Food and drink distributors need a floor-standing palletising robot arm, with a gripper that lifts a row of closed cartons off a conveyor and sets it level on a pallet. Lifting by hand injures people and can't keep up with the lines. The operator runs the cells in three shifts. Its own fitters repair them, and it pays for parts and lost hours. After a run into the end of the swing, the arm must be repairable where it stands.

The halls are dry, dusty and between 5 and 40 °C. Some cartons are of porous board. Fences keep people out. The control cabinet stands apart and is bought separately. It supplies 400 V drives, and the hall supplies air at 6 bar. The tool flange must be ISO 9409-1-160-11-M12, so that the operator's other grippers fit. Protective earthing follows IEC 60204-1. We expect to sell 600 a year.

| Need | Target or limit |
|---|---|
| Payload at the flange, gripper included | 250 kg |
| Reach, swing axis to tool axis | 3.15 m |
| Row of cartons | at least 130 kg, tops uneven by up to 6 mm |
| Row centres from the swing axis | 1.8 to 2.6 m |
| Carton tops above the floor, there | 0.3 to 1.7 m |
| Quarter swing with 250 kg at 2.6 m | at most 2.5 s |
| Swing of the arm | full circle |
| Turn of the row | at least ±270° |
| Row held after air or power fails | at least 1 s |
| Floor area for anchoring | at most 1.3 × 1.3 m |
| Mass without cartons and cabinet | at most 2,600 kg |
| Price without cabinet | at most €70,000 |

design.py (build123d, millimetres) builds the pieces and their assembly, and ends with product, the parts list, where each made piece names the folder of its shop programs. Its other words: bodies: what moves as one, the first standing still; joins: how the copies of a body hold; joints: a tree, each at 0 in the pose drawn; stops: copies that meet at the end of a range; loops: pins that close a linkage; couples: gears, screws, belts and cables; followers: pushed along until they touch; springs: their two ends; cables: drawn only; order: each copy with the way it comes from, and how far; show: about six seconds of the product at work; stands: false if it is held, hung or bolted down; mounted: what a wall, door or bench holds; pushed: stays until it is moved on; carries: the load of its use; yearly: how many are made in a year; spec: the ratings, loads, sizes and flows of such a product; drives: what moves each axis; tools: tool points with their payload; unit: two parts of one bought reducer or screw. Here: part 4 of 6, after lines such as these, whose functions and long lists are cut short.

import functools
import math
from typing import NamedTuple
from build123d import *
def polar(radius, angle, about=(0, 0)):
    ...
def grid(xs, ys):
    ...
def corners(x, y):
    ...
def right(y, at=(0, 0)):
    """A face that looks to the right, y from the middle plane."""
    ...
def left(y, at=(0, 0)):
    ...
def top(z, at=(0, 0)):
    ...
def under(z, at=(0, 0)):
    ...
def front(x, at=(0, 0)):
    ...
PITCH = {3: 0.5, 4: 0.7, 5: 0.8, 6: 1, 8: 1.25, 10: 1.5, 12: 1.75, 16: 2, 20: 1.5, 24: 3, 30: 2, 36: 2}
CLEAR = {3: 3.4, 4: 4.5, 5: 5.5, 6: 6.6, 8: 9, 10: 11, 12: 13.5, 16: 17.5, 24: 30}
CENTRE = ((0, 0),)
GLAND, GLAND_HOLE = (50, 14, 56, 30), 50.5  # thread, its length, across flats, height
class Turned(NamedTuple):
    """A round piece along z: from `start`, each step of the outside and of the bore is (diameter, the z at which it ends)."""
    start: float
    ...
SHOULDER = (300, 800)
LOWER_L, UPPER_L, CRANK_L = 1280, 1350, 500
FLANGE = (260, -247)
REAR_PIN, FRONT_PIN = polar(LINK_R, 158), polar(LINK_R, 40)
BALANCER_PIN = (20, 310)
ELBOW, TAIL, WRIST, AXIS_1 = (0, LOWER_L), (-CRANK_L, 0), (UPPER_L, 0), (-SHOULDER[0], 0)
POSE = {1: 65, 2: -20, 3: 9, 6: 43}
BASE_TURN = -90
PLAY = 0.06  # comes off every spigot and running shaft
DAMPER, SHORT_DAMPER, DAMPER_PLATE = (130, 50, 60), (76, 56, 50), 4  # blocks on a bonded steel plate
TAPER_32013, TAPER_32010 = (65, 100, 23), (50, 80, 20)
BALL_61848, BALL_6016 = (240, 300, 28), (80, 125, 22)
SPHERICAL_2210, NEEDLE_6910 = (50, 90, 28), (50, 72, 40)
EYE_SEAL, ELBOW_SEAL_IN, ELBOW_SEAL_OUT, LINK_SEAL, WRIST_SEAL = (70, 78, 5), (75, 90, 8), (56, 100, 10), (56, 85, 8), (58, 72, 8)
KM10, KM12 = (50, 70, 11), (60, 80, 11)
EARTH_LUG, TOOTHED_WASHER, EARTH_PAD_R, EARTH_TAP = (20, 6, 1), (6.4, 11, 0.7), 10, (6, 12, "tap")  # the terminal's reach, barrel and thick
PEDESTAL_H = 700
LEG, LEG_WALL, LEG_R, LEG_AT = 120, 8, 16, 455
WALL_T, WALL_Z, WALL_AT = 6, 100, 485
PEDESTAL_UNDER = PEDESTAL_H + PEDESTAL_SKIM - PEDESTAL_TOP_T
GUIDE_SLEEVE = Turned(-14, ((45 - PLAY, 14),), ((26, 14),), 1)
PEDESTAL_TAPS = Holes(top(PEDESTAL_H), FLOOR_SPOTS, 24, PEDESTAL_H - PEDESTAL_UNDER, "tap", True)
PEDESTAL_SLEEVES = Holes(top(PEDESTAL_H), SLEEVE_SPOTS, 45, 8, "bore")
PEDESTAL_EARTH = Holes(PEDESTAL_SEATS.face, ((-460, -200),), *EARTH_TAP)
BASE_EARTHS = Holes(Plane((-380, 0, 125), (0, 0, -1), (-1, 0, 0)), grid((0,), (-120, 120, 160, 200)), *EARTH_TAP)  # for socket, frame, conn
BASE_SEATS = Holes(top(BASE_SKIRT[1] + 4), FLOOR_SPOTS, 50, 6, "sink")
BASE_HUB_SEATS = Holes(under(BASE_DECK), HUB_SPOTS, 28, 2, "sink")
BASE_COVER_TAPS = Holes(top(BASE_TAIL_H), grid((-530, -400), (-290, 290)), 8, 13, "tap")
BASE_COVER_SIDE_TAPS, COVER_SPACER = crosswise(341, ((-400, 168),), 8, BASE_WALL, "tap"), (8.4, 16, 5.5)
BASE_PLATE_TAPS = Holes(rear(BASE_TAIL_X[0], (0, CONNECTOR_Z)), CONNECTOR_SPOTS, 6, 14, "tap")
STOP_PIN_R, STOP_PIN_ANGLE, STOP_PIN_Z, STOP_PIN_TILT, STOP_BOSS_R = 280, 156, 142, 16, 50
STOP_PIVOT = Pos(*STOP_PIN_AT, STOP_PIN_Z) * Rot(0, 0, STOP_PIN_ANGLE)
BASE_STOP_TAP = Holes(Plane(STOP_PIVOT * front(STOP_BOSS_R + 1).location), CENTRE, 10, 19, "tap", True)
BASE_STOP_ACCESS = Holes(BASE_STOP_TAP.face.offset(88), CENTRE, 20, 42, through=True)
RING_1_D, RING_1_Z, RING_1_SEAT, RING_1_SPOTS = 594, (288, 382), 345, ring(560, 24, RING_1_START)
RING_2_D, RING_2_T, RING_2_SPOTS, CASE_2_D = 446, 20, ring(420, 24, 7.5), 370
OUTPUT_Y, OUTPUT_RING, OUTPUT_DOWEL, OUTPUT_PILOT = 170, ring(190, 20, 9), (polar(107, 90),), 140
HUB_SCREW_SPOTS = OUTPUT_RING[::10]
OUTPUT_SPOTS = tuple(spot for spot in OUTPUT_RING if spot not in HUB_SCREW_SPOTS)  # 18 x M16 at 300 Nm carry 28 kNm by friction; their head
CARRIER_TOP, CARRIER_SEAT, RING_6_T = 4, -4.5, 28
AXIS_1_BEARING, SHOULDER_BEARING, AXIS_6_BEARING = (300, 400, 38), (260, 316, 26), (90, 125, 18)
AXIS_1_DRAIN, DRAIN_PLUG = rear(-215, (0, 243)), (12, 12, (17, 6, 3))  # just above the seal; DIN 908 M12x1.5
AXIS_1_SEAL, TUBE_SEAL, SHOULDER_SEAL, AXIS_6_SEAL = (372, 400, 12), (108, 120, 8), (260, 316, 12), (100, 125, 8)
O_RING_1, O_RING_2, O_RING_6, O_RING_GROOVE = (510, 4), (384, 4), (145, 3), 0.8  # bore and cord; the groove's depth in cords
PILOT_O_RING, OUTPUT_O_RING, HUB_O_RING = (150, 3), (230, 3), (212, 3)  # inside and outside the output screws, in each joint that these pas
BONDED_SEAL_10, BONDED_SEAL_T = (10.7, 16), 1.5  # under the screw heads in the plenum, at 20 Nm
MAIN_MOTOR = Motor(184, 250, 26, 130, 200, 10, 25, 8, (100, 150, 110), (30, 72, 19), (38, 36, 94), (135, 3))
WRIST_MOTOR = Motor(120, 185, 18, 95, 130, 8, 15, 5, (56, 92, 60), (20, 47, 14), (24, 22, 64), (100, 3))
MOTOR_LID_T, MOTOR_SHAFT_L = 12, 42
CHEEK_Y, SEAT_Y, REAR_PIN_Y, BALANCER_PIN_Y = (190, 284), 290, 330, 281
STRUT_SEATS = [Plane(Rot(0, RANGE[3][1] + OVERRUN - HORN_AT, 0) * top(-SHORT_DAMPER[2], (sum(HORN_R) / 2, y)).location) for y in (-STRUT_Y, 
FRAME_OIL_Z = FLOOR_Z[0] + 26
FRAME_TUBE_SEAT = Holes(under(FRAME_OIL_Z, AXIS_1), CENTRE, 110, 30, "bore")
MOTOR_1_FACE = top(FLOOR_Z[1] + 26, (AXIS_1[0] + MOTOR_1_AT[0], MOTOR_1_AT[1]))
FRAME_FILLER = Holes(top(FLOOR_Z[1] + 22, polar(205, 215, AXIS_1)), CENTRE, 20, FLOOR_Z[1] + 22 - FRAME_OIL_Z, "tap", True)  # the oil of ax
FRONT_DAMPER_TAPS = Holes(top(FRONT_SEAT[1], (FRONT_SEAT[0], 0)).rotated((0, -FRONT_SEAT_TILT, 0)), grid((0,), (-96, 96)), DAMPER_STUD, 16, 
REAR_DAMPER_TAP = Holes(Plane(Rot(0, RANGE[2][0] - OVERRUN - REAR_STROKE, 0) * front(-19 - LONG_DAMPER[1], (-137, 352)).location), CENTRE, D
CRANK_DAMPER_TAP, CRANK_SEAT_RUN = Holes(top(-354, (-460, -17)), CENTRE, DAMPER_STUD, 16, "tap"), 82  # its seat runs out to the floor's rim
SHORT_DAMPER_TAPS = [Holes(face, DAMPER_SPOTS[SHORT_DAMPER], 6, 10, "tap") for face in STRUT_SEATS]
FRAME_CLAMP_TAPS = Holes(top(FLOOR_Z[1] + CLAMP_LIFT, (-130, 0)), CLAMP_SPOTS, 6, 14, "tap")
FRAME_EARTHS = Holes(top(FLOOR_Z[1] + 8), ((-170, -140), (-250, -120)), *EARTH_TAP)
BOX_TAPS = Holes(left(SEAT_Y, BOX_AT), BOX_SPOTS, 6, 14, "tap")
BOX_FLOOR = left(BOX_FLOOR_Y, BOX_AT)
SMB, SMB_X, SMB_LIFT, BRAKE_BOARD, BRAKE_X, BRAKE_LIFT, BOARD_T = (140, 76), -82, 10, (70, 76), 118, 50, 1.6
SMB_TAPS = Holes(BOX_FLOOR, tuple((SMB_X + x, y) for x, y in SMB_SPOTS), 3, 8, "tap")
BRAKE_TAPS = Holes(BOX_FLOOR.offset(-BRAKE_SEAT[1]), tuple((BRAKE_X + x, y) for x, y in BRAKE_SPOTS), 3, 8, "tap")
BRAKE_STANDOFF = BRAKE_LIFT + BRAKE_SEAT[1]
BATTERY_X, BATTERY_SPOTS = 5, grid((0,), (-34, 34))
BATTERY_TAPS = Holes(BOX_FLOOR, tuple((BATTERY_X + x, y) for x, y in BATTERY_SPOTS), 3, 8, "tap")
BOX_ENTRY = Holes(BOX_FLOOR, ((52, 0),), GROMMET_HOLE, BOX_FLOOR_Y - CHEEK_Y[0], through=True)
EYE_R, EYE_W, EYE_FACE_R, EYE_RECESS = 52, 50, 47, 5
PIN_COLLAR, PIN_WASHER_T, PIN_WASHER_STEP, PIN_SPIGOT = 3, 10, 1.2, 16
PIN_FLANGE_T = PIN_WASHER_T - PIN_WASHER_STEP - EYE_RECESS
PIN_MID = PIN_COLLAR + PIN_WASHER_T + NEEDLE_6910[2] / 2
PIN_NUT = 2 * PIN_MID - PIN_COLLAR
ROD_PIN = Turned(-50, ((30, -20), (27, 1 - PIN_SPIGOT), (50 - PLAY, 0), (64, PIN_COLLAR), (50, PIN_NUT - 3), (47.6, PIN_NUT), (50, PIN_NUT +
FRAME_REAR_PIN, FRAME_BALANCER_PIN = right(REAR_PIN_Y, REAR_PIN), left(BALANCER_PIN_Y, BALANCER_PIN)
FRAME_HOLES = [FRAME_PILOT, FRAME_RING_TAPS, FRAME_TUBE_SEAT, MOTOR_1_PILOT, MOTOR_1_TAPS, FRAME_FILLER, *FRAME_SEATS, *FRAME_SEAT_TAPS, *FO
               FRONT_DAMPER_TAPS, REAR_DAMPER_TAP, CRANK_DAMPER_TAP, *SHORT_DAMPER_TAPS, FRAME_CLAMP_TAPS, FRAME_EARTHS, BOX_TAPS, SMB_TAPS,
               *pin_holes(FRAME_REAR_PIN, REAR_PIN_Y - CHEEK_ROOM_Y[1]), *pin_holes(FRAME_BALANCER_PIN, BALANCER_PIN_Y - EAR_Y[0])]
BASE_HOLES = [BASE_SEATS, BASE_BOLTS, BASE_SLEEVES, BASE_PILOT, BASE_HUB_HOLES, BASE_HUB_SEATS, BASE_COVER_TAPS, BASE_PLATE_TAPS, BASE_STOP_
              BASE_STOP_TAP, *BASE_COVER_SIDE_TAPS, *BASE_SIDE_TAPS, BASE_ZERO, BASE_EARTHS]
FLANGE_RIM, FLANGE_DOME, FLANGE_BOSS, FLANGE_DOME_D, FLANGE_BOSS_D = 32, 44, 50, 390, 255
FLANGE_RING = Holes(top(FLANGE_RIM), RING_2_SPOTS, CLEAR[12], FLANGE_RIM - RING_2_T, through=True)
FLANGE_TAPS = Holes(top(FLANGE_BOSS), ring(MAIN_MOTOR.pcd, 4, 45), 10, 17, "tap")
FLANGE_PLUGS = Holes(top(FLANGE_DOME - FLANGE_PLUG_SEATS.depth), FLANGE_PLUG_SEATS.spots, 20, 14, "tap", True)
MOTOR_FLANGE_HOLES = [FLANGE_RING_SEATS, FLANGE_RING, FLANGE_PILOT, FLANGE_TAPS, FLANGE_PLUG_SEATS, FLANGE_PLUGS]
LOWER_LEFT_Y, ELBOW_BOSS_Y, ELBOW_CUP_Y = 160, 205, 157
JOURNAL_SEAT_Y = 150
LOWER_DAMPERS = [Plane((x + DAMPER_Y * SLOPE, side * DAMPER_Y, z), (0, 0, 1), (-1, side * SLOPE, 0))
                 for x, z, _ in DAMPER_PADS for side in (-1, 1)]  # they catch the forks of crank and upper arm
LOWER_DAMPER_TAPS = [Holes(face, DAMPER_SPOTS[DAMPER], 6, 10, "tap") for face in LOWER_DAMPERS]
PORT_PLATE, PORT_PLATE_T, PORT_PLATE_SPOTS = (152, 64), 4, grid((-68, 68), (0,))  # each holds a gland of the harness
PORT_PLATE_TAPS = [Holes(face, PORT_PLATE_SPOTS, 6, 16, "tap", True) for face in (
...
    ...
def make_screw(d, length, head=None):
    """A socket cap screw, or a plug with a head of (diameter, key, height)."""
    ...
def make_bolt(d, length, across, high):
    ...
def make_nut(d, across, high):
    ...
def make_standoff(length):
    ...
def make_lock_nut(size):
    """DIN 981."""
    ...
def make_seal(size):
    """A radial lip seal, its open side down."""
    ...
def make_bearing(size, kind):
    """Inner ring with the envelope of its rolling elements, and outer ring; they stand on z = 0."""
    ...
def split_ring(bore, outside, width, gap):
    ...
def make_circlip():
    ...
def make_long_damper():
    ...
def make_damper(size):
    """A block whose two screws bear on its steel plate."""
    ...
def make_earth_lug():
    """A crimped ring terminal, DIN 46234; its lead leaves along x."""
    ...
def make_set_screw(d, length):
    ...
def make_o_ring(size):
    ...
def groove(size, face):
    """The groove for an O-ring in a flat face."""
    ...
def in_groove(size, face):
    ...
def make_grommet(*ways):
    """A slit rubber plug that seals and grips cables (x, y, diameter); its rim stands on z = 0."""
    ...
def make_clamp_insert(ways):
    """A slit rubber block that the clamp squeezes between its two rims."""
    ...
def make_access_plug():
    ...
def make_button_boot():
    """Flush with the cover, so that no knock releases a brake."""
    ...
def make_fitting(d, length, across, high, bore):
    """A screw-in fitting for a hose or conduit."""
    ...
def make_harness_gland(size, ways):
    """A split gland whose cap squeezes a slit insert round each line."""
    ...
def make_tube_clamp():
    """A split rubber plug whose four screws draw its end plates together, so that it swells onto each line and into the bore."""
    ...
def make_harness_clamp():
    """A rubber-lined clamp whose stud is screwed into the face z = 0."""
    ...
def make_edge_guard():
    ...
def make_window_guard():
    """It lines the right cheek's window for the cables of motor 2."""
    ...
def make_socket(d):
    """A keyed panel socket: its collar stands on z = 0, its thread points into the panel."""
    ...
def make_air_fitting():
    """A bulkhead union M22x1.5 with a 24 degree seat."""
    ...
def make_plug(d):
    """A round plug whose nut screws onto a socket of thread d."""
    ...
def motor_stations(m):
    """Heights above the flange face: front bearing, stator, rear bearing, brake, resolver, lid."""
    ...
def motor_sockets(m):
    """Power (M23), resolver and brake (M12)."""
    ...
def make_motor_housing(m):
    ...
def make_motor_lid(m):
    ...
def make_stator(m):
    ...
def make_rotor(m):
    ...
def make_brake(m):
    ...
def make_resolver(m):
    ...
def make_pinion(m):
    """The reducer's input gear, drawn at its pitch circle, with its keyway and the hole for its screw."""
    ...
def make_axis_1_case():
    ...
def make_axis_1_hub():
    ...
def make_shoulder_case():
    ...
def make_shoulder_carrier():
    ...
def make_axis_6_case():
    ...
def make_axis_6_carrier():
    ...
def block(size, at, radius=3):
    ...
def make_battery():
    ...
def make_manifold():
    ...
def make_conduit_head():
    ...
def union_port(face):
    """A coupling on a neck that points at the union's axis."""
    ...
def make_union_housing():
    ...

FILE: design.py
def make_union_shaft():
    (z0, z1), (width, reach) = UNION_COLLAR, UNION_FORK
    bearing = tuple(size - PLAY for size in UNION_BEARING)
    with BuildPart() as shaft:
        with BuildSketch(top(z0, (0, reach))):
            Rectangle(width, reach - UNION_SHAFT_D / 2, align=(Align.CENTER, Align.MAX))
            Rectangle(TONGUE_W + TONGUE_PLAY, 4 * TORQUE_ARM_T, align=(Align.CENTER, Align.MAX), mode=Mode.SUBTRACT)
        extrude(amount=z1 - z0)
        chamfer(shaft.edges().group_by(Axis.Z)[-1], 1)
        revolve(half_section(Turned(UNION_FOOT_T + PLAY, (bearing, (UNION_SHAFT_D - PLAY, z0), (UNION_D, z1)), ((UNION_BORE, z1),), 1)), Axis.Z)
        add(union_port(UNION_INLET))
    return shaft.part


def make_valve_terminal():
    (x, z), y = TERMINAL_AT, STAND_Y[1]
    with BuildPart() as terminal:
        add(block(TERMINAL, (x, y - TERMINAL[1] / 2, z)))
        for k in range(8):
            add(block((19, 30, 76), (x - 77 + 22 * k, y - TERMINAL[1] - VALVE_RISE + 15, z), 2))
        machine(TERMINAL_TAPS)
    return terminal.part


def make_air_tank():
    with BuildPart() as tank:
        add(plate(oblong((50, 160), 8), 0, 4, (TANK_SPOTS, CLEAR[8])))
        add(sleeve(0, 44, 4, 70))
        add(spun(((0, 60), (52, 60), (52, TANK_H - 10), (0, TANK_H - 10)), radius=36))
        add(hexagon(22, TANK_H - 10, TANK_H))
    return tank.part


def make_air_receiver():
    """It hangs under its foot, with two hose ports in its side."""
    d, length = RECEIVER
    with BuildPart() as receiver:
        add(plate(oblong((50, 2 * RECEIVER_SPOTS[1][1] + 24), 8), -STAND_T, STAND_T, (RECEIVER_SPOTS, CLEAR[8])))
        for y in (-100, 100):
            add(block((44, 24, 20), (0, y, -10.5), 1))
        add(spun(((0, -length / 2), (d / 2, -length / 2), (d / 2, length / 2), (0, length / 2)), left(0, (0, -RECEIVER_DROP)), 45))
        for x, y in RECEIVER_PORTS:
            add(sleeve(0, 20, -16, 0, front(x, (y, -RECEIVER_DROP))))
    return receiver.part


def port_flange():
    """The foot by which an ejector or the vent valve is sealed over its hole in the hood plate."""
    with BuildPart() as flange:
        add(plate(oblong(PORT_FLANGE, 10), 0, PORT_TAPS.depth, (CENTRE, VACUUM_PORT)))
        add(sleeve(VACUUM_PORT, 60, PORT_TAPS.depth, 30))
        add(groove(PORT_O_RING, under(0)), mode=Mode.SUBTRACT)
        machine(PORT_TAPS)
    return flange.part


def make_ejector():
    (length, _, high), (x, y, z) = EJECTOR, EJECTOR_FEED
    middle = z - 12 - high / 2
    with BuildPart() as ejector:
        add([port_flange(), block(EJECTOR, (0, 0, middle), 4)])
        add(sleeve(0, 50, length / 2, length / 2 + 60, front(0, (0, middle))))
        add(sleeve(0, 20, -12, 0, top(z, (x, y))))
        add([sleeve(0, VACUUM_PORT, 0, middle + 18), sleeve(0, 28, 0, length, front(0, (0, middle)))], mode=Mode.SUBTRACT)
    return ejector.part


def make_vent_valve():
    """Drawn shut, as its spring holds it."""
    with BuildPart() as valve:
        add([port_flange(), block((66, 66, 50), (0, 0, 51), 2)])
        add(spun(((0, 76), (28, 76), (28, VENT_H - 14), (25, VENT_H - 10), (6, VENT_H - 10), (6, VENT_H), (0, VENT_H))))
        add(sleeve(0, 40, 0, 75, front(0, (0, 54))))
        add([sleeve(0, VACUUM_PORT, 0, 36), sleeve(0, 28, 0, 75, front(0, (0, 54)))], mode=Mode.SUBTRACT)
    return valve.part


def make_vacuum_switch():
    with BuildPart() as switch:
        add([make_bolt(10, 10, 17, 9), block((28, 28, 42), (0, 0, 29), 2), sleeve(0, 12, 50, SWITCH_H)])
    return switch.part


def make_sensor_box():
    """With the keyed plugs of the six switches' leads, and in their middle that of its own."""
    width, _, high = SENSOR_BOX
    with BuildPart() as box:
        add(plate(oblong((width, 2 * SENSOR_BOX_TAPS.spots[1][1] + 14), 5), 0, SENSOR_BOX_FOOT, (SENSOR_BOX_TAPS.spots, CLEAR[4])))
        add(block(SENSOR_BOX, (0, 0, high / 2), 2))
        add([sleeve(0, 12, high - 1, SENSOR_PLUG_H, top(0, port)) for port in SENSOR_PORTS])
    return box.part


def make_gauge():
    return spun(((0, -16), (6, -16), (6, 0), (20, 0), (20, 20), (18, 22), (17, 20), (0, 20)))


def make_flow_valve():
    """A screw-in ball valve that shuts where no carton covers it."""
    with BuildPart() as valve:
        add(make_bolt(20, 12, 24, 4))
        Hole(5)
    return valve.part


# ---------------------------------------------------------------- where the links stand

def at(point, y=0):
    return Pos(point[0], y, point[1])


GROUND = Rot(0, 0, BASE_TURN)
BASE = GROUND * Pos(0, 0, PEDESTAL_H)
TURRET = BASE * Rot(0, 0, POSE[1])
FRAME = TURRET * at(SHOULDER)
LOWER = FRAME * Rot(0, POSE[2], 0)
CRANK = FRAME * Rot(0, POSE[3], 0)
LINK = LOWER * at(ELBOW) * Rot(0, -POSE[2], 0)
UPPER = LINK * Rot(0, POSE[3], 0)
HOUSING = UPPER * at(WRIST) * Rot(0, -POSE[3], 0)
WRIST_AXIS = HOUSING * at(AXIS_6)
WRIST_OUTPUT = WRIST_AXIS * Rot(0, 0, POSE[6])
TOOL = WRIST_OUTPUT * Pos(0, 0, FLANGE[1])
PARALLEL = CRANK * at(TAIL) * Rot(0, POSE[2] - POSE[3], 0)
LOWER_ROD = FRAME * at(REAR_PIN, -REAR_PIN_Y - PIN_MID) * Rot(0, POSE[2], 0)
UPPER_ROD = LINK * at(FRONT_PIN, PIN_MID - LINK_Y[0]) * Rot(0, 90 + POSE[3], 0)
BALANCER_SPAN = polar(LOWER_L, 90 - POSE[2], (-BALANCER_PIN[0], -BALANCER_PIN[1]))
BALANCER_L = math.hypot(*BALANCER_SPAN)
PISTON_ROD = FRAME * at(BALANCER_PIN, BALANCER_PIN_Y + PIN_MID) * Rot(0, math.degrees(math.atan2(*BALANCER_SPAN)), 0)
BARREL = PISTON_ROD * Pos(0, 0, BALANCER_L)
PISTON_SEAT = PISTON_ROD * Pos(0, 0, EYE_NECK + PISTON_ROD_L)
SPRING_SEAT = BARREL * Pos(0, 0, END_COVER.outside[1][1])
SPRING_TOP = PISTON_SEAT * Pos(0, 0, PISTON.outside[2][1])
SPRING_L = round((SPRING_TOP.position - SPRING_SEAT.position).length, 2)


def coil_spring(wire, outside, *_):
    with BuildPart() as spring:
        with BuildSketch():
            Circle(outside / 2)
            Circle(outside / 2 - wire, mode=Mode.SUBTRACT)
        extrude(amount=SPRING_L)
    return spring.part


def make_outer_spring():
    return coil_spring(*SPRINGS["Outer spring"])


def make_inner_spring():
    return coil_spring(*SPRINGS["Inner spring"])


def on(link, face, spots=CENTRE, lift=0):
    """Places on a face of a link, z pointing out of it."""
    return [link * face.location * Pos(x, y, lift) for x, y in spots]


def into(link, holes, lift=0):
    return on(link, holes.face, holes.spots, lift)


def up(z):
    return Pos(0, 0, z)


FLIP = Rot(180, 0, 0)
SIDES = [GROUND * Rot(0, 0, 90 * k) for k in range(4)]
WALLS = [side * left(WALL_AT, (0, (WALL_Z + PEDESTAL_UNDER) / 2)).location for side in SIDES]
SEATS = [FRAME * right(SEAT_Y).location, FRAME * left(SEAT_Y).location]
OUTPUTS = [LOWER * right(SEAT_Y).location, CRANK * left(SEAT_Y).location]
HUB = CRANK * left(0).location
CABLE_WAY = FRAME * top(FRAME_OIL_Z + FRAME_TUBE_SEAT.depth, AXIS_1).location
MOTORS = [FRAME * MOTOR_1_FACE.location * Rot(0, 0, 180), *(seat * up(FLANGE_BOSS) for seat in SEATS)]
MOTOR_6 = WRIST_AXIS * up(WRIST_FLOOR[1]) * Rot(0, 0, 180)
ELBOW_SIDES = [UPPER * right(0).location, UPPER * left(0).location]
WRIST_SIDES = [UPPER * right(0, WRIST).location, UPPER * left(0, WRIST).location]
FORKS = [CRANK * right(0, TAIL).location, UPPER * right(0, TAIL).location]
LINK_BEARINGS = [ELBOW_SIDES[0] * up(LINK_CUP_Y[0]) * FLIP, ELBOW_SIDES[0] * up(LINK_CUP_Y[1])]
TAPERS = [*LINK_BEARINGS, *(side * up(WRIST_CUP_Y) for side in WRIST_SIDES)]
PINS = [FRAME * FRAME_REAR_PIN.location, LINK * LINK_REAR_PIN.location, LINK * LINK_FRONT_PIN.location, HOUSING * POST_PIN.location,
        FRAME * FRAME_BALANCER_PIN.location, UPPER * left(BALANCER_PIN_Y).location]
PIN_WASHERS = [pin * place for place in (up(PIN_COLLAR), up(PIN_NUT) * FLIP) for pin in PINS]
COVER_SIDES = [BASE * side(REAR_COVER_Y, BASE_COVER_SIDE_TAPS[0].spots[0]).location for side in (right, left)]
PANEL = BASE * BASE_PLATE_TAPS.face.location
PANEL_SPOTS = {name: PANEL * Pos(x, SOCKET_Y, 0) for name, (x, _) in SOCKETS.items()}
BOX = FRAME * BOX_FLOOR.location
SMB_PLACE, BRAKE_PLACE = BOX * Pos(SMB_X, 0, SMB_LIFT), BOX * Pos(BRAKE_X, 0, BRAKE_LIFT)
CLAMPS = [FRAME * FRAME_CLAMP_TAPS.face.location, PANEL * SHELF_CLAMP_TAPS.face.location]
STAND_FRONT, STAND_BACK = ([TOOL * face(y, spot).location for spot in (STAND_GLAND, STAND_GROMMET, STAND_EARTH)] for face, y in ((right, -STAND_Y[1]), (left, STAND_Y[1] + STAND_T)))
PORT_PLATES = [LOWER * taps.face.location for taps in PORT_PLATE_TAPS]
EARTH_SCREWS = [place for link, holes in ((BASE, BASE_EARTHS), (GROUND, PEDESTAL_EARTH), (FRAME, FRAME_EARTHS), (LOWER, LOWER_EARTHS), (UPPER, UPPER_EARTH)) for place in into(link, holes)]
EARTH_STUDS = [PANEL * Pos(*EARTH_AT) * FLIP * Rot(0, 0, -90), STAND_FRONT[2]]
EARTH_LUGS, ON_LUG = [place * up(TOOTHED_WASHER[2]) for place in EARTH_SCREWS + EARTH_STUDS], up(TOOTHED_WASHER[2] + EARTH_LUG[2])
GLANDS = [PORT_PLATES[0] * FLIP * Rot(0, 0, 90), PORT_PLATES[1] * FLIP, UPPER * HARNESS_EYE.face.location]
HALVES = [TOOL, TOOL * Rot(0, 0, 180)]
GAUGE = TOOL * right(CASING[1] / 2, GAUGE_AT).location
SENSOR_PLACE = TOOL * SENSOR_BOX_TAPS.face.location
BRIDGE_PLACE, TUBE_CLAMP_PLACE = BASE * up(BRIDGE_Z), TURRET * up(TUBE_CLAMP_Z)
UNION_HOUSING, UNION_SHAFT = TOOL * up(DECK_Z), WRIST_AXIS * up(FLANGE[1] + DECK_Z)
TORQUE_ARM_PLACE = HOUSING * TORQUE_ARM_TAPS.face.location
CONDUIT_CLAMP = TORQUE_ARM_PLACE * Pos(*CONDUIT_CLAMP_TAP.spots[0]) * FLIP
DECK_WAY = TOOL * top(DECK_Z, DECK_GROMMET).location

if __name__ == "__main__":
    def copies(piece, places):
        return [place * piece for place in places]

    motor_bearing, wrist_motor_bearing = make_bearing(MAIN_MOTOR.bearing, "ball"), make_bearing(WRIST_MOTOR.bearing, "ball")
    motor_bearings = [motor * up(z) for motor in MOTORS for z in motor_stations(MAIN_MOTOR)[0:3:2]]
    wrist_motor_bearings = [MOTOR_6 * up(z) for z in motor_stations(WRIST_MOTOR)[0:3:2]]
    axis_1_bearing, shoulder_bearing, axis_6_bearing = make_bearing(AXIS_1_BEARING, "angular"), make_bearing(SHOULDER_BEARING, "angular"), make_bearing(AXIS_6_BEARING, "taper")
    axis_1_bearings = [BASE * up(244), BASE * up(352) * FLIP]
    shoulder_bearings = [seat * place for seat in SEATS for place in (up(-94), up(-4) * FLIP)]
    axis_6_bearings = [WRIST_AXIS * up(WRIST_FLOOR[0] - 24) * FLIP, WRIST_AXIS * up(WRIST_FLOOR[0])]
    hub_bearing, journal_bearing = make_bearing(BALL_61848, "ball"), make_bearing(BALL_6016, "ball")
    hub_seat, journal_seat = LOWER * left(LOWER_LEFT_Y - BALL_61848[2]).location, LOWER * right(JOURNAL_SEAT_Y - BALL_6016[2]).location
    elbow_bearing, taper_bearing = make_bearing(TAPER_32013, "taper"), make_bearing(TAPER_32010, "taper")
    rod_bearing, needle_bearing = make_bearing(SPHERICAL_2210, "spherical"), make_bearing(NEEDLE_6910, "needle")
    main_pinion, oil_plug, panel_t = make_pinion(MAIN_MOTOR), make_screw(20, 12, (25, 10, 5)), up(CONNECTOR_PLATE[2])
    strip_lift = SKIRT_T - SQUEEZE

    assembly = Compound(children=[
        GROUND * make_pedestal_top(),  # Pedestal top-1
        *copies(make_pedestal_leg(), on(GROUND, top(0), corners(LEG_AT, LEG_AT))),  # Pedestal leg
        *copies(make_pedestal_foot(), [side * Pos(LEG_AT, LEG_AT) for side in SIDES]),  # Pedestal foot
        *copies(make_pedestal_wall(), WALLS[:1] + WALLS[2:]),  # Pedestal wall
        WALLS[1] * make_pedestal_rear_wall(),  # Pedestal rear wall-1
        BRIDGE_PLACE * make_pedestal_bridge(),  # Pedestal bridge-1
        BRIDGE_PLACE * make_harness_gland(PEDESTAL_GLAND, BUNDLE_WAYS),  # Pedestal gland-1
        BRIDGE_PLACE * up(-BRIDGE_T) * FLIP * make_nut(*PEDESTAL_GLAND_NUT),  # Panel nut M63-1
        *copies(make_guide_sleeve(), into(GROUND, PEDESTAL_SLEEVES, -PEDESTAL_SLEEVES.depth - GUIDE_SLEEVE.start)),  # Guide sleeve

        BASE * make_base(),  # Base-1
        *copies(sleeve(25, 44, 0, 4), into(BASE, BASE_SEATS, -BASE_SEATS.depth)),  # Floor washer
        *copies(make_bolt(24, 140, 36, 15), into(BASE, BASE_SEATS, 4 - BASE_SEATS.depth)),  # Floor bolt
        BASE * STOP_PIVOT * Rot(STOP_PIN_TILT, 0, 0) * make_stop_pin(),  # Stop pin-1
        *copies(make_set_screw(10, 35), into(BASE, BASE_STOP_TAP, -1)),  # Stop pin screw
        *copies(make_access_plug(), into(BASE, BASE_STOP_ACCESS)),  # Access plug
        PANEL * make_connector_plate(),  # Connector plate-1
        *copies(make_screw(6, 16), into(BASE, BASE_PLATE_TAPS, CONNECTOR_PLATE[2])),  # Connector plate screw
        PANEL_SPOTS["power"] * panel_t * make_socket(50),  # Power socket-1
        *copies(make_nut(50, 58, 7), [PANEL_SPOTS["power"] * FLIP, STAND_FRONT[0], *(gland * up(-PORT_PLATE_T) * FLIP for gland in GLANDS)]),  # Panel nut M50
        PANEL_SPOTS["signal"] * panel_t * make_socket(24),  # Signal socket-1
        PANEL_SPOTS["signal"] * FLIP * make_nut(24, 30, 6),  # Panel nut M24-1
        PANEL_SPOTS["tool"] * panel_t * make_socket(32),  # Tool socket-1
        PANEL_SPOTS["tool"] * FLIP * make_nut(32, 38, 6),  # Panel nut M32-1
        PANEL_SPOTS["air"] * panel_t * make_air_fitting(),  # Air fitting-1
        PANEL_SPOTS["air"] * FLIP * make_nut(22, 30, 7),  # Panel nut M22-1
        *copies(make_screw(6, 20), [PANEL * Pos(*EARTH_AT) * panel_t, STAND_BACK[2]]),  # Earth stud
        *copies(make_nut(6, 10, 5.2), [place * ON_LUG for place in EARTH_STUDS]),  # Earth nut
        *copies(make_screw(6, 12), [place * ON_LUG for place in EARTH_SCREWS]),  # Earth screw
        *copies(make_earth_lug(), EARTH_LUGS),  # Earth lug
        *copies(sleeve(*TOOTHED_WASHER[:2], 0, TOOTHED_WASHER[2]), EARTH_SCREWS + EARTH_STUDS),  # Toothed washer
        PANEL * make_clamp_shelf(),  # Clamp shelf-1
        *copies(make_screw(6, 10), into(PANEL, SHELF_FOOT_TAPS, CONNECTOR_PLATE[2]) + into(PANEL, SHELF_CLAMP_TAPS, CLAMP_T)),  # Shelf screw
        BASE * make_rear_cover(),  # Rear cover-1
        *copies(make_screw(8, 14), into(BASE, BASE_COVER_TAPS, REAR_COVER_T)),  # Rear cover screw
        *copies(sleeve(*COVER_SPACER[:2], -COVER_SPACER[2], 0), [side * up(-REAR_COVER_T) for side in COVER_SIDES]),  # Rear cover spacer
        *copies(make_screw(8, 20), COVER_SIDES),  # Rear cover side screw

        BASE * make_axis_1_hub(),  # Axis 1 hub-1
        TURRET * make_axis_1_case(),  # Axis 1 case-1
        *copies(axis_1_bearing[0], axis_1_bearings),  # Axis 1 bearing inner
        *copies(axis_1_bearing[1], axis_1_bearings),  # Axis 1 bearing outer
        TURRET * up(239) * FLIP * make_seal(AXIS_1_SEAL),  # Axis 1 seal-1
        BASE * up(378) * FLIP * make_seal(TUBE_SEAL),  # Tube seal-1
        TURRET * in_groove(O_RING_1, top(RING_1_Z[1])) * make_o_ring(O_RING_1),  # Axis 1 O-ring-1
        *copies(make_screw(16, 60), into(BASE, BASE_HUB_SEATS, -BASE_HUB_SEATS.depth)),  # Axis 1 hub screw
        *copies(make_screw(12, 60), on(TURRET, under(RING_1_SEAT), RING_1_SPOTS)),  # Axis 1 ring screw
        MOTORS[0] * main_pinion,  # Axis 1 pinion-1

        FRAME * make_frame(),  # Frame-1
        CABLE_WAY * make_cable_tube(),  # Cable tube-1
        CABLE_WAY * make_cable_liner(),  # Cable liner-1
        TUBE_CLAMP_PLACE * make_tube_clamp(),  # Tube clamp-1
        FRAME * make_window_guard(),  # Window guard-1
        *copies(make_cable_clamp(), CLAMPS),  # Cable clamp
        CLAMPS[0] * make_clamp_insert(FRAME_WAYS),  # Clamp insert-1
        CLAMPS[1] * make_clamp_insert(BASE_WAYS),  # Base clamp insert-1
        *copies(make_screw(6, 12), into(FRAME, FRAME_CLAMP_TAPS, CLAMP_T)),  # Clamp screw
        *copies(make_damper(DAMPER), [LOWER * face.location for face in LOWER_DAMPERS]),  # Damper
        *copies(make_damper(SHORT_DAMPER), [FRAME * face.location for face in STRUT_SEATS]),  # Short damper

        *copies(make_screw(6, 12), [place for link, patterns in ((LOWER, LOWER_DAMPER_TAPS), (FRAME, SHORT_DAMPER_TAPS)) for taps in patterns for place in into(link, taps, DAMPER_PLATE)]),  # Damper screw
        *copies(make_long_damper(), [place for taps in (REAR_DAMPER_TAP, CRANK_DAMPER_TAP, FRONT_DAMPER_TAPS) for place in into(FRAME, taps)]),  # Long damper
        *copies(make_standoff(SMB_LIFT), into(FRAME, SMB_TAPS)),  # Short standoff
        *copies(make_standoff(BRAKE_STANDOFF), into(FRAME, BRAKE_TAPS)),  # Long standoff
        SMB_PLACE * make_measurement_board(),  # Measurement board-1
        BRAKE_PLACE * make_brake_release_board(),  # Brake release board-1
        *copies(make_screw(3, 6), into(FRAME, SMB_TAPS, SMB_LIFT + BOARD_T) + into(FRAME, BRAKE_TAPS, BRAKE_STANDOFF + BOARD_T)),  # Board screw
        BOX * Pos(BATTERY_X, 0) * make_battery(),  # Battery-1
        *copies(make_screw(3, 8), into(FRAME, BATTERY_TAPS, 2)),  # Battery screw
        *copies(make_grommet(*RESOLVER_WAYS.values(), *BRAKE_WAYS.values(), SERIAL_WAY), into(FRAME, BOX_ENTRY)),  # Board grommet
        *copies(make_button_boot(), on(FRAME, BOX_TAPS.face, LID_BUTTONS, GASKET_T - SQUEEZE)),  # Button boot
        *copies(make_board_gasket(), on(FRAME, BOX_TAPS.face)),  # Board gasket
        *copies(make_board_cover(), on(FRAME, BOX_TAPS.face, lift=GASKET_T - SQUEEZE)),  # Board cover
        *copies(make_screw(6, 16), into(FRAME, BOX_TAPS, GASKET_T - SQUEEZE + BOX_COVER_T)),  # Board cover screw

        *copies(make_shoulder_case(), SEATS),  # Shoulder case
        *copies(make_shoulder_carrier(), OUTPUTS),  # Shoulder carrier
        *copies(shoulder_bearing[0], shoulder_bearings),  # Shoulder bearing inner
        *copies(shoulder_bearing[1], shoulder_bearings),  # Shoulder bearing outer
        *copies(make_seal(SHOULDER_SEAL), [seat * up(-97) * FLIP for seat in SEATS]),  # Shoulder seal
        *copies(main_pinion, MOTORS[1:]),  # Shoulder pinion
        *copies(sleeve(0, 10, 0, 30), [output * Pos(*OUTPUT_DOWEL[0], OUTPUT_Y - SEAT_Y - 15) for output in OUTPUTS]),  # Output dowel
        *copies(make_o_ring(OUTPUT_O_RING), [output * in_groove(OUTPUT_O_RING, OUTPUT_FACE) for output in OUTPUTS]),  # Output O-ring
        *copies(make_o_ring(PILOT_O_RING), [output * in_groove(PILOT_O_RING, OUTPUT_FACE) for output in OUTPUTS] + [HUB * in_groove(PILOT_O_RING, HUB_FACE)]),  # Pilot O-ring
        HUB * in_groove(HUB_O_RING, HUB_FACE) * make_o_ring(HUB_O_RING),  # Crank hub O-ring-1
        *copies(make_screw(16, 140), on(OUTPUTS[0], top(CARRIER_SEAT), OUTPUT_SPOTS)),  # Output screw
        *copies(make_screw(16, 220), on(OUTPUTS[1], top(CARRIER_SEAT), OUTPUT_SPOTS)),  # Crank output screw
        *copies(make_o_ring(O_RING_2), [seat * in_groove(O_RING_2, top(RING_2_T)) for seat in SEATS]),  # Shoulder O-ring
        *copies(make_motor_flange(), SEATS),  # Motor flange
        *copies(make_screw(12, 55), [place for seat in SEATS for place in into(seat, FLANGE_RING)]),  # Shoulder ring screw
        *copies(oil_plug, [place for seat in SEATS for place in into(seat, FLANGE_PLUGS)] + into(FRAME, FRAME_FILLER) + into(HOUSING, WRIST_PLUG)),  # Oil plug
        *copies(make_screw(*DRAIN_PLUG), [TURRET * AXIS_1_DRAIN.location, WRIST_AXIS * AXIS_6_DRAIN.location]),  # Drain plug

        *copies(make_motor_housing(MAIN_MOTOR), MOTORS),  # Motor housing
        *copies(make_stator(MAIN_MOTOR), MOTORS),  # Motor stator
        *copies(make_rotor(MAIN_MOTOR), MOTORS),  # Motor rotor
        *copies(motor_bearing[0], motor_bearings),  # Motor bearing inner
        *copies(motor_bearing[1], motor_bearings),  # Motor bearing outer
        *copies(make_brake(MAIN_MOTOR), MOTORS),  # Motor brake
        *copies(make_resolver(MAIN_MOTOR), MOTORS),  # Motor resolver
        *copies(make_motor_lid(MAIN_MOTOR), MOTORS),  # Motor lid
        *copies(make_o_ring(MAIN_MOTOR.o_ring), [motor * in_groove(MAIN_MOTOR.o_ring, under(0)) for motor in MOTORS]),  # Motor O-ring
        *copies(make_screw(8, 60), [motor * up(MAIN_MOTOR.key + 1 - MAIN_MOTOR.pinion[2]) * FLIP for motor in MOTORS]),  # Pinion screw
        *copies(make_screw(10, 40), [place for motor in MOTORS for place in on(motor, top(MAIN_MOTOR.flange), FLANGE_TAPS.spots)]),  # Motor screw
        *copies(make_plug(23), [motor * motor_sockets(MAIN_MOTOR)[0] for motor in MOTORS] + [MOTOR_6 * motor_sockets(WRIST_MOTOR)[0]]),  # Power plug
        *copies(make_plug(12), [motor * place for motor in MOTORS for place in motor_sockets(MAIN_MOTOR)[1:]] + [MOTOR_6 * place for place in motor_sockets(WRIST_MOTOR)[1:]]),  # Signal plug

        LOWER * make_lower_arm(),  # Lower arm-1
        *copies(make_port_plate(), PORT_PLATES),  # Port plate
        *copies(make_screw(6, 16), [place for taps in PORT_PLATE_TAPS for place in into(LOWER, taps, PORT_PLATE_T)]),  # Port plate screw
        CRANK * make_crank(),  # Crank-1
        HUB * make_crank_hub(),  # Crank hub-1
        *copies(make_screw(16, 80), on(CRANK, left(HUB_SCREW_Y), HUB_SCREW_SPOTS)),  # Crank hub screw
        CRANK * right(0).location * make_crank_journal(),  # Crank journal-1
        hub_seat * hub_bearing[0],  # Hub bearing inner-1
        hub_seat * hub_bearing[1],  # Hub bearing outer-1
        journal_seat * journal_bearing[0],  # Journal bearing inner-1
        journal_seat * journal_bearing[1],  # Journal bearing outer-1

        PARALLEL * make_parallel_rod(),  # Parallel rod-1
        *copies(rod_bearing[0], [fork * up(-ROD_BEARING_Y) for fork in FORKS]),  # Rod bearing inner
        *copies(rod_bearing[1], [fork * up(-ROD_BEARING_Y) for fork in FORKS]),  # Rod bearing outer
        *copies(make_fork_shaft(), FORKS),  # Fork shaft
        *copies(make_thrust_sleeve(), [fork * FLIP for fork in FORKS]),  # Thrust sleeve
        *copies(make_cover_washer(), [fork * FLIP * up(COVER_WASHER_Y) for fork in FORKS]),  # Cover washer
        *copies(make_bolt(12, 25, 18, 7.5), [fork * FLIP * up(COVER_WASHER_Y + 6) for fork in FORKS]),  # Fork screw

        UPPER * make_upper_arm(),  # Upper arm-1
        ELBOW_SIDES[0] * make_link_shaft(),  # Link shaft-1
        ELBOW_SIDES[1] * make_balancer_shaft(),  # Balancer shaft-1
        *copies(make_set_screw(10, 20), on(UPPER, under(-20 - ELBOW_STEM[0][0] / 2), ELBOW_SET_TAPS.spots)),  # Elbow set screw
        *copies(make_support_ring(), ELBOW_SIDES),  # Support ring
        *copies(elbow_bearing[0], [side * up(ELBOW_CUP_Y) for side in ELBOW_SIDES]),  # Elbow cone
        *copies(elbow_bearing[1], [side * up(ELBOW_CUP_Y) for side in ELBOW_SIDES]),  # Elbow cup
        *copies(make_lock_nut(KM12), [side * up(ELBOW_NUT_Y) for side in ELBOW_SIDES]),  # Elbow nut
        *copies(make_seal(ELBOW_SEAL_IN), [side * up(ELBOW_CUP_Y - 4) * FLIP for side in ELBOW_SIDES]),  # Elbow inner seal
        *copies(make_seal(ELBOW_SEAL_OUT), [side * up(ELBOW_BOSS_Y - ELBOW_SEAL_OUT[2]) for side in ELBOW_SIDES]),  # Elbow outer seal
        UPPER * make_harness_bracket(),  # Harness bracket-1
        *copies(make_screw(10, 16), into(UPPER, HARNESS_HOLES)),  # Harness bracket screw
        *copies(make_harness_gland(GLAND, HARNESS_WAYS), GLANDS),  # Harness gland
        *copies(make_harness_clamp(), [UPPER * HARNESS_CLAMP_TAP.face.location * Rot(0, 0, HARNESS_SLOPE), CONDUIT_CLAMP]),  # Harness clamp
        UPPER * make_edge_guard(),  # Edge guard-1

        LINK * make_link(),  # Link-1
        *copies(taper_bearing[0], TAPERS),  # Pivot cone
        *copies(taper_bearing[1], TAPERS),  # Pivot cup
        ELBOW_SIDES[0] * up(LINK_SEAL_Y[1]) * FLIP * make_seal(LINK_SEAL),  # Link seal-1
        *copies(make_lock_nut(KM10), [place * up(TAPER_32010[2]) for place in TAPERS[1::2]]),  # Pivot nut
        *copies(make_bearing_cap(), [ELBOW_SIDES[0] * up(LINK_Y[1]), *(side * up(WRIST_BOSS_Y) for side in WRIST_SIDES)]),  # Bearing cap
        *copies(make_rod_pin(), PINS[:5]),  # Rod pin
        *copies(make_support_washer(), PIN_WASHERS),  # Support washer
        *copies(make_thrust_ring(), [washer * up(PIN_WASHER_T - PIN_WASHER_STEP) for washer in PIN_WASHERS]),  # Thrust ring
        *copies(make_eye_ring(), [washer * up(PIN_FLANGE_T) for washer in PIN_WASHERS]),  # Eye ring
        *copies(needle_bearing[0], [pin * up(PIN_COLLAR + PIN_WASHER_T) for pin in PINS]),  # Needle bearing inner
        *copies(needle_bearing[1], [pin * up(PIN_COLLAR + PIN_WASHER_T) for pin in PINS]),  # Needle bearing outer
        *copies(make_seal(EYE_SEAL), [pin * up(PIN_MID) * turn * up(-EYE_W / 2) for turn in (Pos(), FLIP) for pin in PINS]),  # Eye seal
        *copies(make_lock_nut(KM10), [pin * up(PIN_NUT) for pin in PINS]),  # Pin nut
        LOWER_ROD * make_lower_rod_tube(),  # Lower rod tube-1
        *copies(make_lower_rod_eye(), [LOWER_ROD, LOWER_ROD * up(LOWER_L) * FLIP]),  # Lower rod eye
        UPPER_ROD * make_upper_rod_tube(),  # Upper rod tube-1
        *copies(make_upper_rod_eye(), [UPPER_ROD, UPPER_ROD * up(UPPER_L) * FLIP]),  # Upper rod eye

        BARREL * make_balancer_head(),  # Balancer head-1
        *copies(make_screw(12, 16), into(BARREL, HEAD_PLUG)),  # Blanking screw
        BARREL * make_balancer_barrel(),  # Balancer barrel-1
        BARREL * make_barrel_flange(),  # Barrel flange-1
        BARREL * make_end_cover(),  # End cover-1
        *copies(make_screw(6, 25), into(BARREL, END_COVER_HOLES[0])),  # End cover screw
        BARREL * make_guide_ring(),  # Guide ring-1
        BARREL * up(GUIDE_RING.outside[0][1]) * make_circlip(),  # Circlip-1
        SPRING_SEAT * make_outer_spring(),  # Outer spring-1
        SPRING_SEAT * make_inner_spring(),  # Inner spring-1
        PISTON_SEAT * make_piston(),  # Piston-1
        PISTON_SEAT * make_spring_guide(),  # Spring guide-1
        *copies(make_screw(5, 30), into(PISTON_SEAT, PISTON_SINKS, -PISTON_SINKS.depth)),  # Spring guide screw
        PISTON_SEAT * up(6.1) * split_ring(166.4, 169.5, 9.8, 3),  # Wear band-1
        PISTON_ROD * make_piston_rod(),  # Piston rod-1
        PISTON_ROD * make_piston_rod_eye(),  # Piston rod eye-1

        HOUSING * make_wrist_housing(),  # Wrist housing-1
        WRIST_SIDES[0] * make_wrist_shaft(),  # Wrist shaft-1
        *copies(make_wrist_ring(), WRIST_SIDES),  # Wrist ring
        *copies(make_seal(WRIST_SEAL), [side * up(WRIST_CUP_Y - 1) * FLIP for side in WRIST_SIDES]),  # Wrist seal
        WRIST_AXIS * make_axis_6_case(),  # Axis 6 case-1
        WRIST_OUTPUT * make_axis_6_carrier(),  # Axis 6 carrier-1
        *copies(axis_6_bearing[0], axis_6_bearings),  # Axis 6 bearing inner
        *copies(axis_6_bearing[1], axis_6_bearings),  # Axis 6 bearing outer
        WRIST_AXIS * up(WRIST_FLOOR[0] - 43) * FLIP * make_seal(AXIS_6_SEAL),  # Axis 6 seal-1
        WRIST_AXIS * in_groove(O_RING_6, top(WRIST_FLOOR[0])) * make_o_ring(O_RING_6),  # Axis 6 O-ring-1
        MOTOR_6 * make_pinion(WRIST_MOTOR),  # Axis 6 pinion-1
        *copies(make_screw(6, 40), into(HOUSING, WRIST_RING_TAPS, RING_6_T)),  # Axis 6 ring screw
        MOTOR_6 * make_motor_housing(WRIST_MOTOR),  # Wrist motor housing-1
        MOTOR_6 * make_stator(WRIST_MOTOR),  # Wrist motor stator-1
        MOTOR_6 * make_rotor(WRIST_MOTOR),  # Wrist motor rotor-1
        *copies(wrist_motor_bearing[0], wrist_motor_bearings),  # Wrist motor bearing inner
        *copies(wrist_motor_bearing[1], wrist_motor_bearings),  # Wrist motor bearing outer
        MOTOR_6 * make_brake(WRIST_MOTOR),  # Wrist motor brake-1
        MOTOR_6 * make_resolver(WRIST_MOTOR),  # Wrist motor resolver-1
        MOTOR_6 * make_motor_lid(WRIST_MOTOR),  # Wrist motor lid-1
        MOTOR_6 * in_groove(WRIST_MOTOR.o_ring, under(0)) * make_o_ring(WRIST_MOTOR.o_ring),  # Wrist motor O-ring-1
        MOTOR_6 * up(WRIST_MOTOR.key + 1 - WRIST_MOTOR.pinion[2]) * FLIP * make_screw(5, 30),  # Wrist pinion screw-1
        *copies(make_screw(8, 30), into(HOUSING, WRIST_MOTOR_TAPS, WRIST_MOTOR.flange)),  # Wrist motor screw
        TOOL * make_turning_disk(),  # Turning disk-1
        *copies(make_screw(10, 30), on(TOOL, under(DISK_SCREW_Z), DISK_SPOTS)),  # Disk screw
        HOUSING * right(WRIST_PAD_Y).location * make_wrist_guard(),  # Wrist guard-1
        HOUSING * make_manifold_bracket(),  # Manifold bracket-1
        *copies(make_screw(8, 16), on(HOUSING, right(WRIST_PAD_Y), GUARD_SPOTS, GUARD_T) + on(HOUSING, right(WRIST_PAD_Y), BRACKET_SPOTS, BRACKET_T)),  # Wrist pad screw
        HOUSING * make_manifold(),  # Manifold-1
        *copies(make_screw(6, 16), into(HOUSING, MANIFOLD_HOLES)),  # Manifold screw
        HOUSING * make_conduit_head(),  # Conduit head-1
        *copies(make_screw(8, 70), into(HOUSING, COUPLING_HOLES)),  # Conduit head screw
        TORQUE_ARM_PLACE * make_torque_arm(),  # Torque arm-1
        *copies(make_screw(8, 20), into(HOUSING, TORQUE_ARM_TAPS, TORQUE_ARM_T)),  # Torque arm screw

        TOOL * make_tool_adapter(),  # Tool adapter-1
        TOOL * Pos(*TOOL_DOWEL[0], -14) * sleeve(0, 12, 0, 28),  # Tool dowel-1
        *copies(make_screw(12, 40), on(TOOL, under(ADAPTER.outside[0][1]), TOOL_SPOTS)),  # Tool screw
        TOOL * make_gripper_deck(),  # Gripper deck-1
        *copies(make_screw(12, 35), on(TOOL, under(DECK_Z - DECK_T), ADAPTER_SPOTS)),  # Deck screw
        UNION_HOUSING * make_union_housing(),  # Rotary union housing-1
        UNION_SHAFT * make_union_shaft(),  # Rotary union shaft-1
        *copies(make_screw(10, 30), into(UNION_HOUSING, UNION_TAPS, DECK_T)),  # Rotary union screw
        *copies(make_cross_beam(), on(TOOL, top(DECK_Z + BEAM[1] / 2), grid((0,), (-BEAM_Y, BEAM_Y)))),  # Cross beam
        *copies(make_screw(8, 14), on(TOOL, top(DECK_Z + BEAM_WALL), BEAM_SPOTS)),  # Beam screw
        *copies(make_gripper_web(), [TOOL * front(x).location for x in WEB_X]),  # Gripper web
        *copies(make_screw(10, 30), on(TOOL, top(DECK_Z), WEB_TOP_SPOTS) + on(TOOL, under(ROOF_Z - ROOF_T), WEB_SHOULDER_SPOTS)),  # Web screw
        TOOL * make_skirt_plate(),  # Skirt plate-1
        *copies(make_air_receiver(), [half * Pos(*RECEIVER_AT[0], ROOF_Z - ROOF_T) for half in HALVES]),  # Air receiver
        *copies(make_screw(8, 14), on(TOOL, under(ROOF_Z - ROOF_T - STAND_T), RECEIVER_TAPS.spots)),  # Receiver screw
        *copies(make_gripper_casing(), HALVES),  # Gripper casing
        *copies(make_screw(6, 12), [place for half in HALVES for place in on(half, right(CASING[1] / 2), CASING_SPOTS)]),  # Casing screw
        *copies(make_screw(6, 12), [place for taps in DECK_EDGE_TAPS for place in into(TOOL, taps, CASING_T)]),  # Casing side screw
        GAUGE * make_gauge(),  # Vacuum gauge-1
        GAUGE * up(-CASING_T) * FLIP * make_nut(12, 18, 6),  # Gauge nut-1
        TOOL * make_terminal_bracket(),  # Terminal bracket-1
        STAND_BACK[0] * make_fitting(*GLAND, CONDUIT_BORE),  # Conduit gland-1
        *copies(make_grommet(*TERMINAL_WAYS.values()), [STAND_FRONT[1], DECK_WAY]),  # Terminal grommet
        TOOL * make_valve_terminal(),  # Valve terminal-1
        *copies(make_screw(6, 16), into(TOOL, TERMINAL_HOLES)),  # Terminal screw
        TOOL * Pos(*TANK_AT, DECK_Z) * make_air_tank(),  # Air tank-1
        *copies(make_screw(8, 16), on(TOOL, top(DECK_Z + STAND_T), STAND_SPOTS + TANK_FEET)),  # Equipment screw
        TOOL * make_hood_plate(),  # Hood plate-1
        *copies(make_ejector(), on(TOOL, top(HOOD_Z), EJECTOR_SPOTS)),  # Ejector

        *copies(make_vent_valve(), on(TOOL, top(HOOD_Z), VENT_SPOTS)),  # Vent valve
        *copies(make_o_ring(PORT_O_RING), [TOOL * in_groove(PORT_O_RING, under(HOOD_Z, port)) for port in PORT_SPOTS]),  # Port O-ring
        *copies(sleeve(*BONDED_SEAL_10, 0, BONDED_SEAL_T), on(TOOL, under(SUCTION_Z), PORT_SCREW_SPOTS + WEB_FOOT_SPOTS)),  # Sealing washer M10
        *copies(make_screw(10, 30), on(TOOL, under(SUCTION_Z), PORT_SCREW_SPOTS + WEB_FOOT_SPOTS, BONDED_SEAL_T)),  # Plenum screw
        *copies(make_fitting(10, 10, 16, FITTING_H, 6), into(TOOL, HOOD_PORTS)),  # Hose fitting
        *copies(make_vacuum_switch(), into(TOOL, SWITCH_TAPS)),  # Vacuum switch
        *copies(make_o_ring(SWITCH_O_RING), [TOOL * in_groove(SWITCH_O_RING, top(SUCTION_Z, port)) for port in SWITCH_SPOTS]),  # Switch O-ring
        SENSOR_PLACE * make_sensor_box(),  # Sensor box-1
        *copies(make_screw(4, 10), into(TOOL, SENSOR_BOX_TAPS, SENSOR_BOX_FOOT)),  # Sensor box screw
        TOOL * up(SUCTION_Z - GASKET_T + SQUEEZE) * make_hood_gasket(),  # Hood gasket-1
        TOOL * make_suction_plate(),  # Suction plate-1
        *copies(make_screw(6, 30), into(TOOL, HOOD_SCREW_SINKS, -HOOD_SCREW_SINKS.depth)),  # Hood screw
        *copies(make_flow_valve(), into(TOOL, VALVE_TAPS)),  # Flow valve
        *copies(make_foam_pad(), [TOOL * SUCTION_FACE.location * up(k * FOAM_T) for k in range(FOAM_LAYERS)]),  # Foam pad
        *copies(make_cell_rest(), into(TOOL, VALVE_TAPS)),  # Cell rest
        *copies(make_skirt(), HALVES),  # Skirt
        *copies(make_long_skirt_strip(), [TOOL * taps.face.location * up(strip_lift) for taps in STRIP_TAPS[:2]]),  # Long skirt strip
        *copies(make_short_skirt_strip(), [TOOL * taps.face.location * up(strip_lift) for taps in STRIP_TAPS[2:]]),  # Short skirt strip
        *copies(make_screw(5, 16), [place for taps in STRIP_TAPS for place in into(TOOL, taps, strip_lift + STRIP[1])]),  # Strip screw
    ])

# ---------------------------------------------------------------- the product

LINKS = {"base": BASE, "frame": FRAME, "lower arm": LOWER, "crank": CRANK, "upper arm": UPPER, "link": LINK, "wrist": HOUSING, "tool": TOOL}


def n(name, *numbers):
    """Copies by name: n("Pin", 2) is the second, n("Pin", 1, 4) the first four."""
    return [f"{name}-{k}" for k in range((numbers or (1,))[0], (numbers or (1,))[-1] + 1)]


def each(*names, k=1):
    return [f"{name}-{k}" for name in names]


def spot(place, *point):
    return [round(v, 4) for v in (place * Pos(*point)).position]


def way(place, *direction):
    return [round(v, 8) for v in ((place * Pos(*direction)).position - place.position).normalized()]


def thread(d, z0, z1, pitch, male=True, place=Pos()):
    return {"male": male, "d": d, "pitch": pitch, "from": spot(place, 0, 0, z0), "to": spot(place, 0, 0, z1)}


def taps(*patterns):
    return [thread(h.d, 0, -h.depth, PITCH[h.d], False, place) for h in patterns if h.kind == "tap" for place in h.places()]


def shaft_threads(piece):
    return [thread(d, z0, z1, pitch) for d, z0, z1, pitch in piece.thread_spans()]


WHITE, DARK, SILVER, BLACK, NATURAL = "#ecece8 paint", "#26282a paint", "#b9bbbd paint", "black rubber", "#d9d5c5 plastic"
IRON, S235, S355, ALLOY, C45, DC01, AL, AL_SHEET = ("ductile iron", "mild steel S235", "structural steel S355", "alloy steel 42CrMo4", "steel C45", "steel DC01",
                                                    "aluminium 6061-T6", "aluminium 5052-H32")
MADE = {  # material, finish, threads
    "Pedestal top": (S235, DARK, taps(PEDESTAL_TAPS, PEDESTAL_EARTH)), "Pedestal leg": (S235, DARK), "Pedestal foot": (S235, DARK), "Pedestal wall": (S235, DARK),
    "Guide sleeve": (C45, "blackened steel"), "Base": (IRON, WHITE, taps(*BASE_HOLES)), "Connector plate": (S235, WHITE), "Rear cover": (DC01, WHITE),
    "Frame": (IRON, WHITE, taps(*FRAME_HOLES)), "Cable tube": (C45, "blackened steel"), "Cable clamp": (DC01, "zinc steel"),
    "Measurement board": ("FR4", "green plastic"), "Brake release board": ("FR4", "green plastic"), "Board gasket": ("rubber NBR", BLACK), "Board cover": (S235, WHITE),
    "Motor flange": (IRON, WHITE, taps(*MOTOR_FLANGE_HOLES)), "Lower arm": (IRON, WHITE, taps(*LOWER_HOLES)), "Crank": (IRON, WHITE, taps(*CRANK_HOLES)),
    "Crank hub": (C45, "blackened steel"), "Crank journal": (ALLOY, "blackened steel"), "Parallel rod": (IRON, WHITE),
    "Fork shaft": (ALLOY, WHITE, taps(FORK_SHAFT_TAP)), "Thrust sleeve": (C45, "blackened steel"), "Cover washer": (C45, WHITE),
    "Upper arm": (IRON, WHITE, taps(*UPPER_HOLES, HARNESS_CLAMP_TAP)), "Link shaft": (ALLOY, "zinc steel", shaft_threads(LINK_SHAFT)),
    "Balancer shaft": (ALLOY, "zinc steel", shaft_threads(BALANCER_SHAFT)), "Support ring": (C45, "blackened steel"),
    "Link": ("aluminium A356", WHITE, taps(*LINK_HOLES)), "Bearing cap": (AL, WHITE), "Rod pin": (ALLOY, "zinc steel", shaft_threads(ROD_PIN)), "Support washer": (C45, "zinc steel"),
    "Lower rod tube": (S355, WHITE), "Lower rod eye": ("cast steel", WHITE), "Upper rod tube": (S355, WHITE), "Upper rod eye": ("cast steel", WHITE),
    "Balancer head": ("cast steel", WHITE, taps(HEAD_PLUG)), "Balancer barrel": (S355, WHITE), "Barrel flange": (S355, WHITE, taps(BARREL_TAPS)), "End cover": (C45, WHITE),
    "Guide ring": ("acetal (POM)", "black plastic"), "Outer spring": ("spring steel", "blackened steel"), "Inner spring": ("spring steel", "blackened steel"),
    "Piston": (C45, "blackened steel", shaft_threads(PISTON)), "Piston rod eye": ("cast steel", WHITE),
    "Piston rod": (S355, "chrome", [thread(PISTON_THREAD[0], EYE_NECK + PISTON_ROD_L, EYE_NECK + PISTON_ROD_L - PISTON_THREAD[2], PISTON_THREAD[1], False)]),
    "Wrist housing": (IRON, WHITE, taps(*WRIST_HOLES)), "Wrist shaft": (ALLOY, "zinc steel", shaft_threads(WRIST_SHAFT)), "Wrist ring": (C45, "blackened steel"),
    "Turning disk": (C45, "blackened steel", taps(*DISK_HOLES)), "Wrist guard": (DC01, WHITE), "Manifold bracket": (S235, "dark grey paint"),
    "Tool adapter": (AL, "aluminium", taps(*ADAPTER_HOLES)), "Gripper deck": (AL, "aluminium", taps(*DECK_TAPS, *DECK_EDGE_TAPS)), "Cross beam": ("aluminium 6063-T6", "#0b403c paint"),
    "Gripper web": (AL, DARK, taps(*WEB_TAPS)), "Gripper casing": (AL_SHEET, SILVER), "Terminal bracket": (AL_SHEET, SILVER),
    "Hood plate": (AL, DARK, taps(*HOOD_TAPS)), "Hood gasket": ("rubber NBR", BLACK), "Suction plate": (AL, "aluminium", taps(*SUCTION_HOLES)),
    "Foam pad": ("foam", "black foam"), "Skirt": ("rubber EPDM", BLACK), "Long skirt strip": (DC01, "black paint"), "Short skirt strip": (DC01, "black paint"),
    "Skirt plate": (AL, DARK, taps(*STRIP_TAPS, RECEIVER_TAPS)), "Stop pin": (S355, WHITE), "Clamp shelf": (S235, "zinc steel", taps(SHELF_FOOT_TAPS, SHELF_CLAMP_TAPS)), "Harness bracket": (S235, WHITE),
    "Thrust ring": ("acetal (POM)", "black plastic"), "Pedestal rear wall": (S235, DARK), "Port plate": (S235, "zinc steel"),
    "Eye ring": ("acetal (POM)", "white plastic"), "Spring guide": ("acetal (POM)", "white plastic", taps(SPRING_GUIDE_TAPS)), "Cable liner": ("TPU", "black plastic"),
    "Cell rest": ("rubber NBR", BLACK), "Pedestal bridge": (S235, DARK), "Torque arm": (S235, "dark grey paint", taps(CONDUIT_CLAMP_TAP)),
}
# Gearbox, disk and tool screws are class 12.9 with zinc flake. Screws, threaded shafts, lock nuts and the piston are set with threadlocker,
# which the joins leave out
SCREWS = {
    "Connector plate screw": "M6x16", "Earth stud": "M6x20", "Rear cover screw": "M8x14", "Axis 1 hub screw": "M16x60", "Axis 1 ring screw": "M12x60", "Clamp screw": "M6x12",
    "Board screw": "M3x6", "Battery screw": "M3x8", "Board cover screw": "M6x16", "Output screw": "M16x140", "Shoulder ring screw": "M12x55", "Pinion screw": "M8x60",
    "Motor screw": "M10x40", "Crank hub screw": "M16x80", "Blanking screw": "M12x16", "End cover screw": "M6x25", "Axis 6 ring screw": "M6x40",
    "Wrist pinion screw": "M5x30", "Wrist motor screw": "M8x30", "Disk screw": "M10x30", "Wrist pad screw": "M8x16", "Manifold screw": "M6x16", "Conduit head screw": "M8x70",
    "Tool screw": "M12x40", "Deck screw": "M12x35", "Beam screw": "M8x14", "Web screw": "M10x30", "Casing screw": "M6x12", "Terminal screw": "M6x16", "Equipment screw": "M8x16",
    "Casing side screw": "M6x12", "Plenum screw": "M10x30", "Hood screw": "M6x30", "Strip screw": "M5x16", "Crank output screw": "M16x220", "Shelf screw": "M6x10",
    "Harness bracket screw": "M10x16", "Receiver screw": "M8x14", "Port plate screw": "M6x16", "Rear cover side screw": "M8x20",
    "Spring guide screw": "M5x30", "Sensor box screw": "M4x10", "Damper screw": "M6x12", "Earth screw": "M6x12", "Torque arm screw": "M8x20", "Rotary union screw": "M10x30",
}
SCREW_FINISHES = {**dict.fromkeys(("Strip screw", "Casing screw", "Casing side screw"), "blackened steel"),
                  **dict.fromkeys(("Axis 1 ring screw", "Shoulder ring screw", "Motor screw", "End cover screw"), WHITE)}  # these heads are painted with the robot


def bought(name, finish="steel", material="steel", **more):
    return {"bought": name, "finish": finish, "material": material, **more}


def sized(name, size):
    return f"{name} {'x'.join(map(str, size))}"


def rings(name, unit, ends=("inner", "outer")):
    return {f"{name} {end}": bought(unit) for end in ends}


def seal(size):
    return bought(sized("radial shaft seal NBR", size), BLACK, "rubber NBR")


def motor(name, unit, m, grams):
    sockets = [thread(d, 10, 0, 1, True, place) for d, place in zip(SOCKET_THREADS, motor_sockets(m))]
    parts = {"housing": bought(unit, WHITE, "aluminium", threads=sockets), "stator": bought(unit, "copper"),
             "rotor": bought(unit, threads=[thread(m.key, -MOTOR_SHAFT_L, 22 - MOTOR_SHAFT_L, PITCH[m.key], False)]),
             "brake": bought(unit, "blackened steel"), "resolver": bought(unit, "brass"), "lid": bought(unit, WHITE, "aluminium")}
    return {**{f"{name} {part}": {**piece, "grams": g} for (part, piece), g in zip(parts.items(), grams)}, **rings(f"{name} bearing", unit)}


def drain_thread(face):
    return [thread(DRAIN_PLUG[0], 0, -DRAIN_PLUG[1] - 1, 1.5, False, face.location)]


REDUCER_1 = "hollow cycloidal reducer 220:1, 7000 Nm, tilting moment 29 kNm, 58 kNm in a stop"
REDUCER_2 = "cycloidal reducer 250:1, 7000 Nm, tilting moment 12 kNm, 24 kNm in a stop"
REDUCER_6 = "cycloidal reducer 100:1, 600 Nm, tilting moment 2.5 kNm, 5 kNm in a stop"
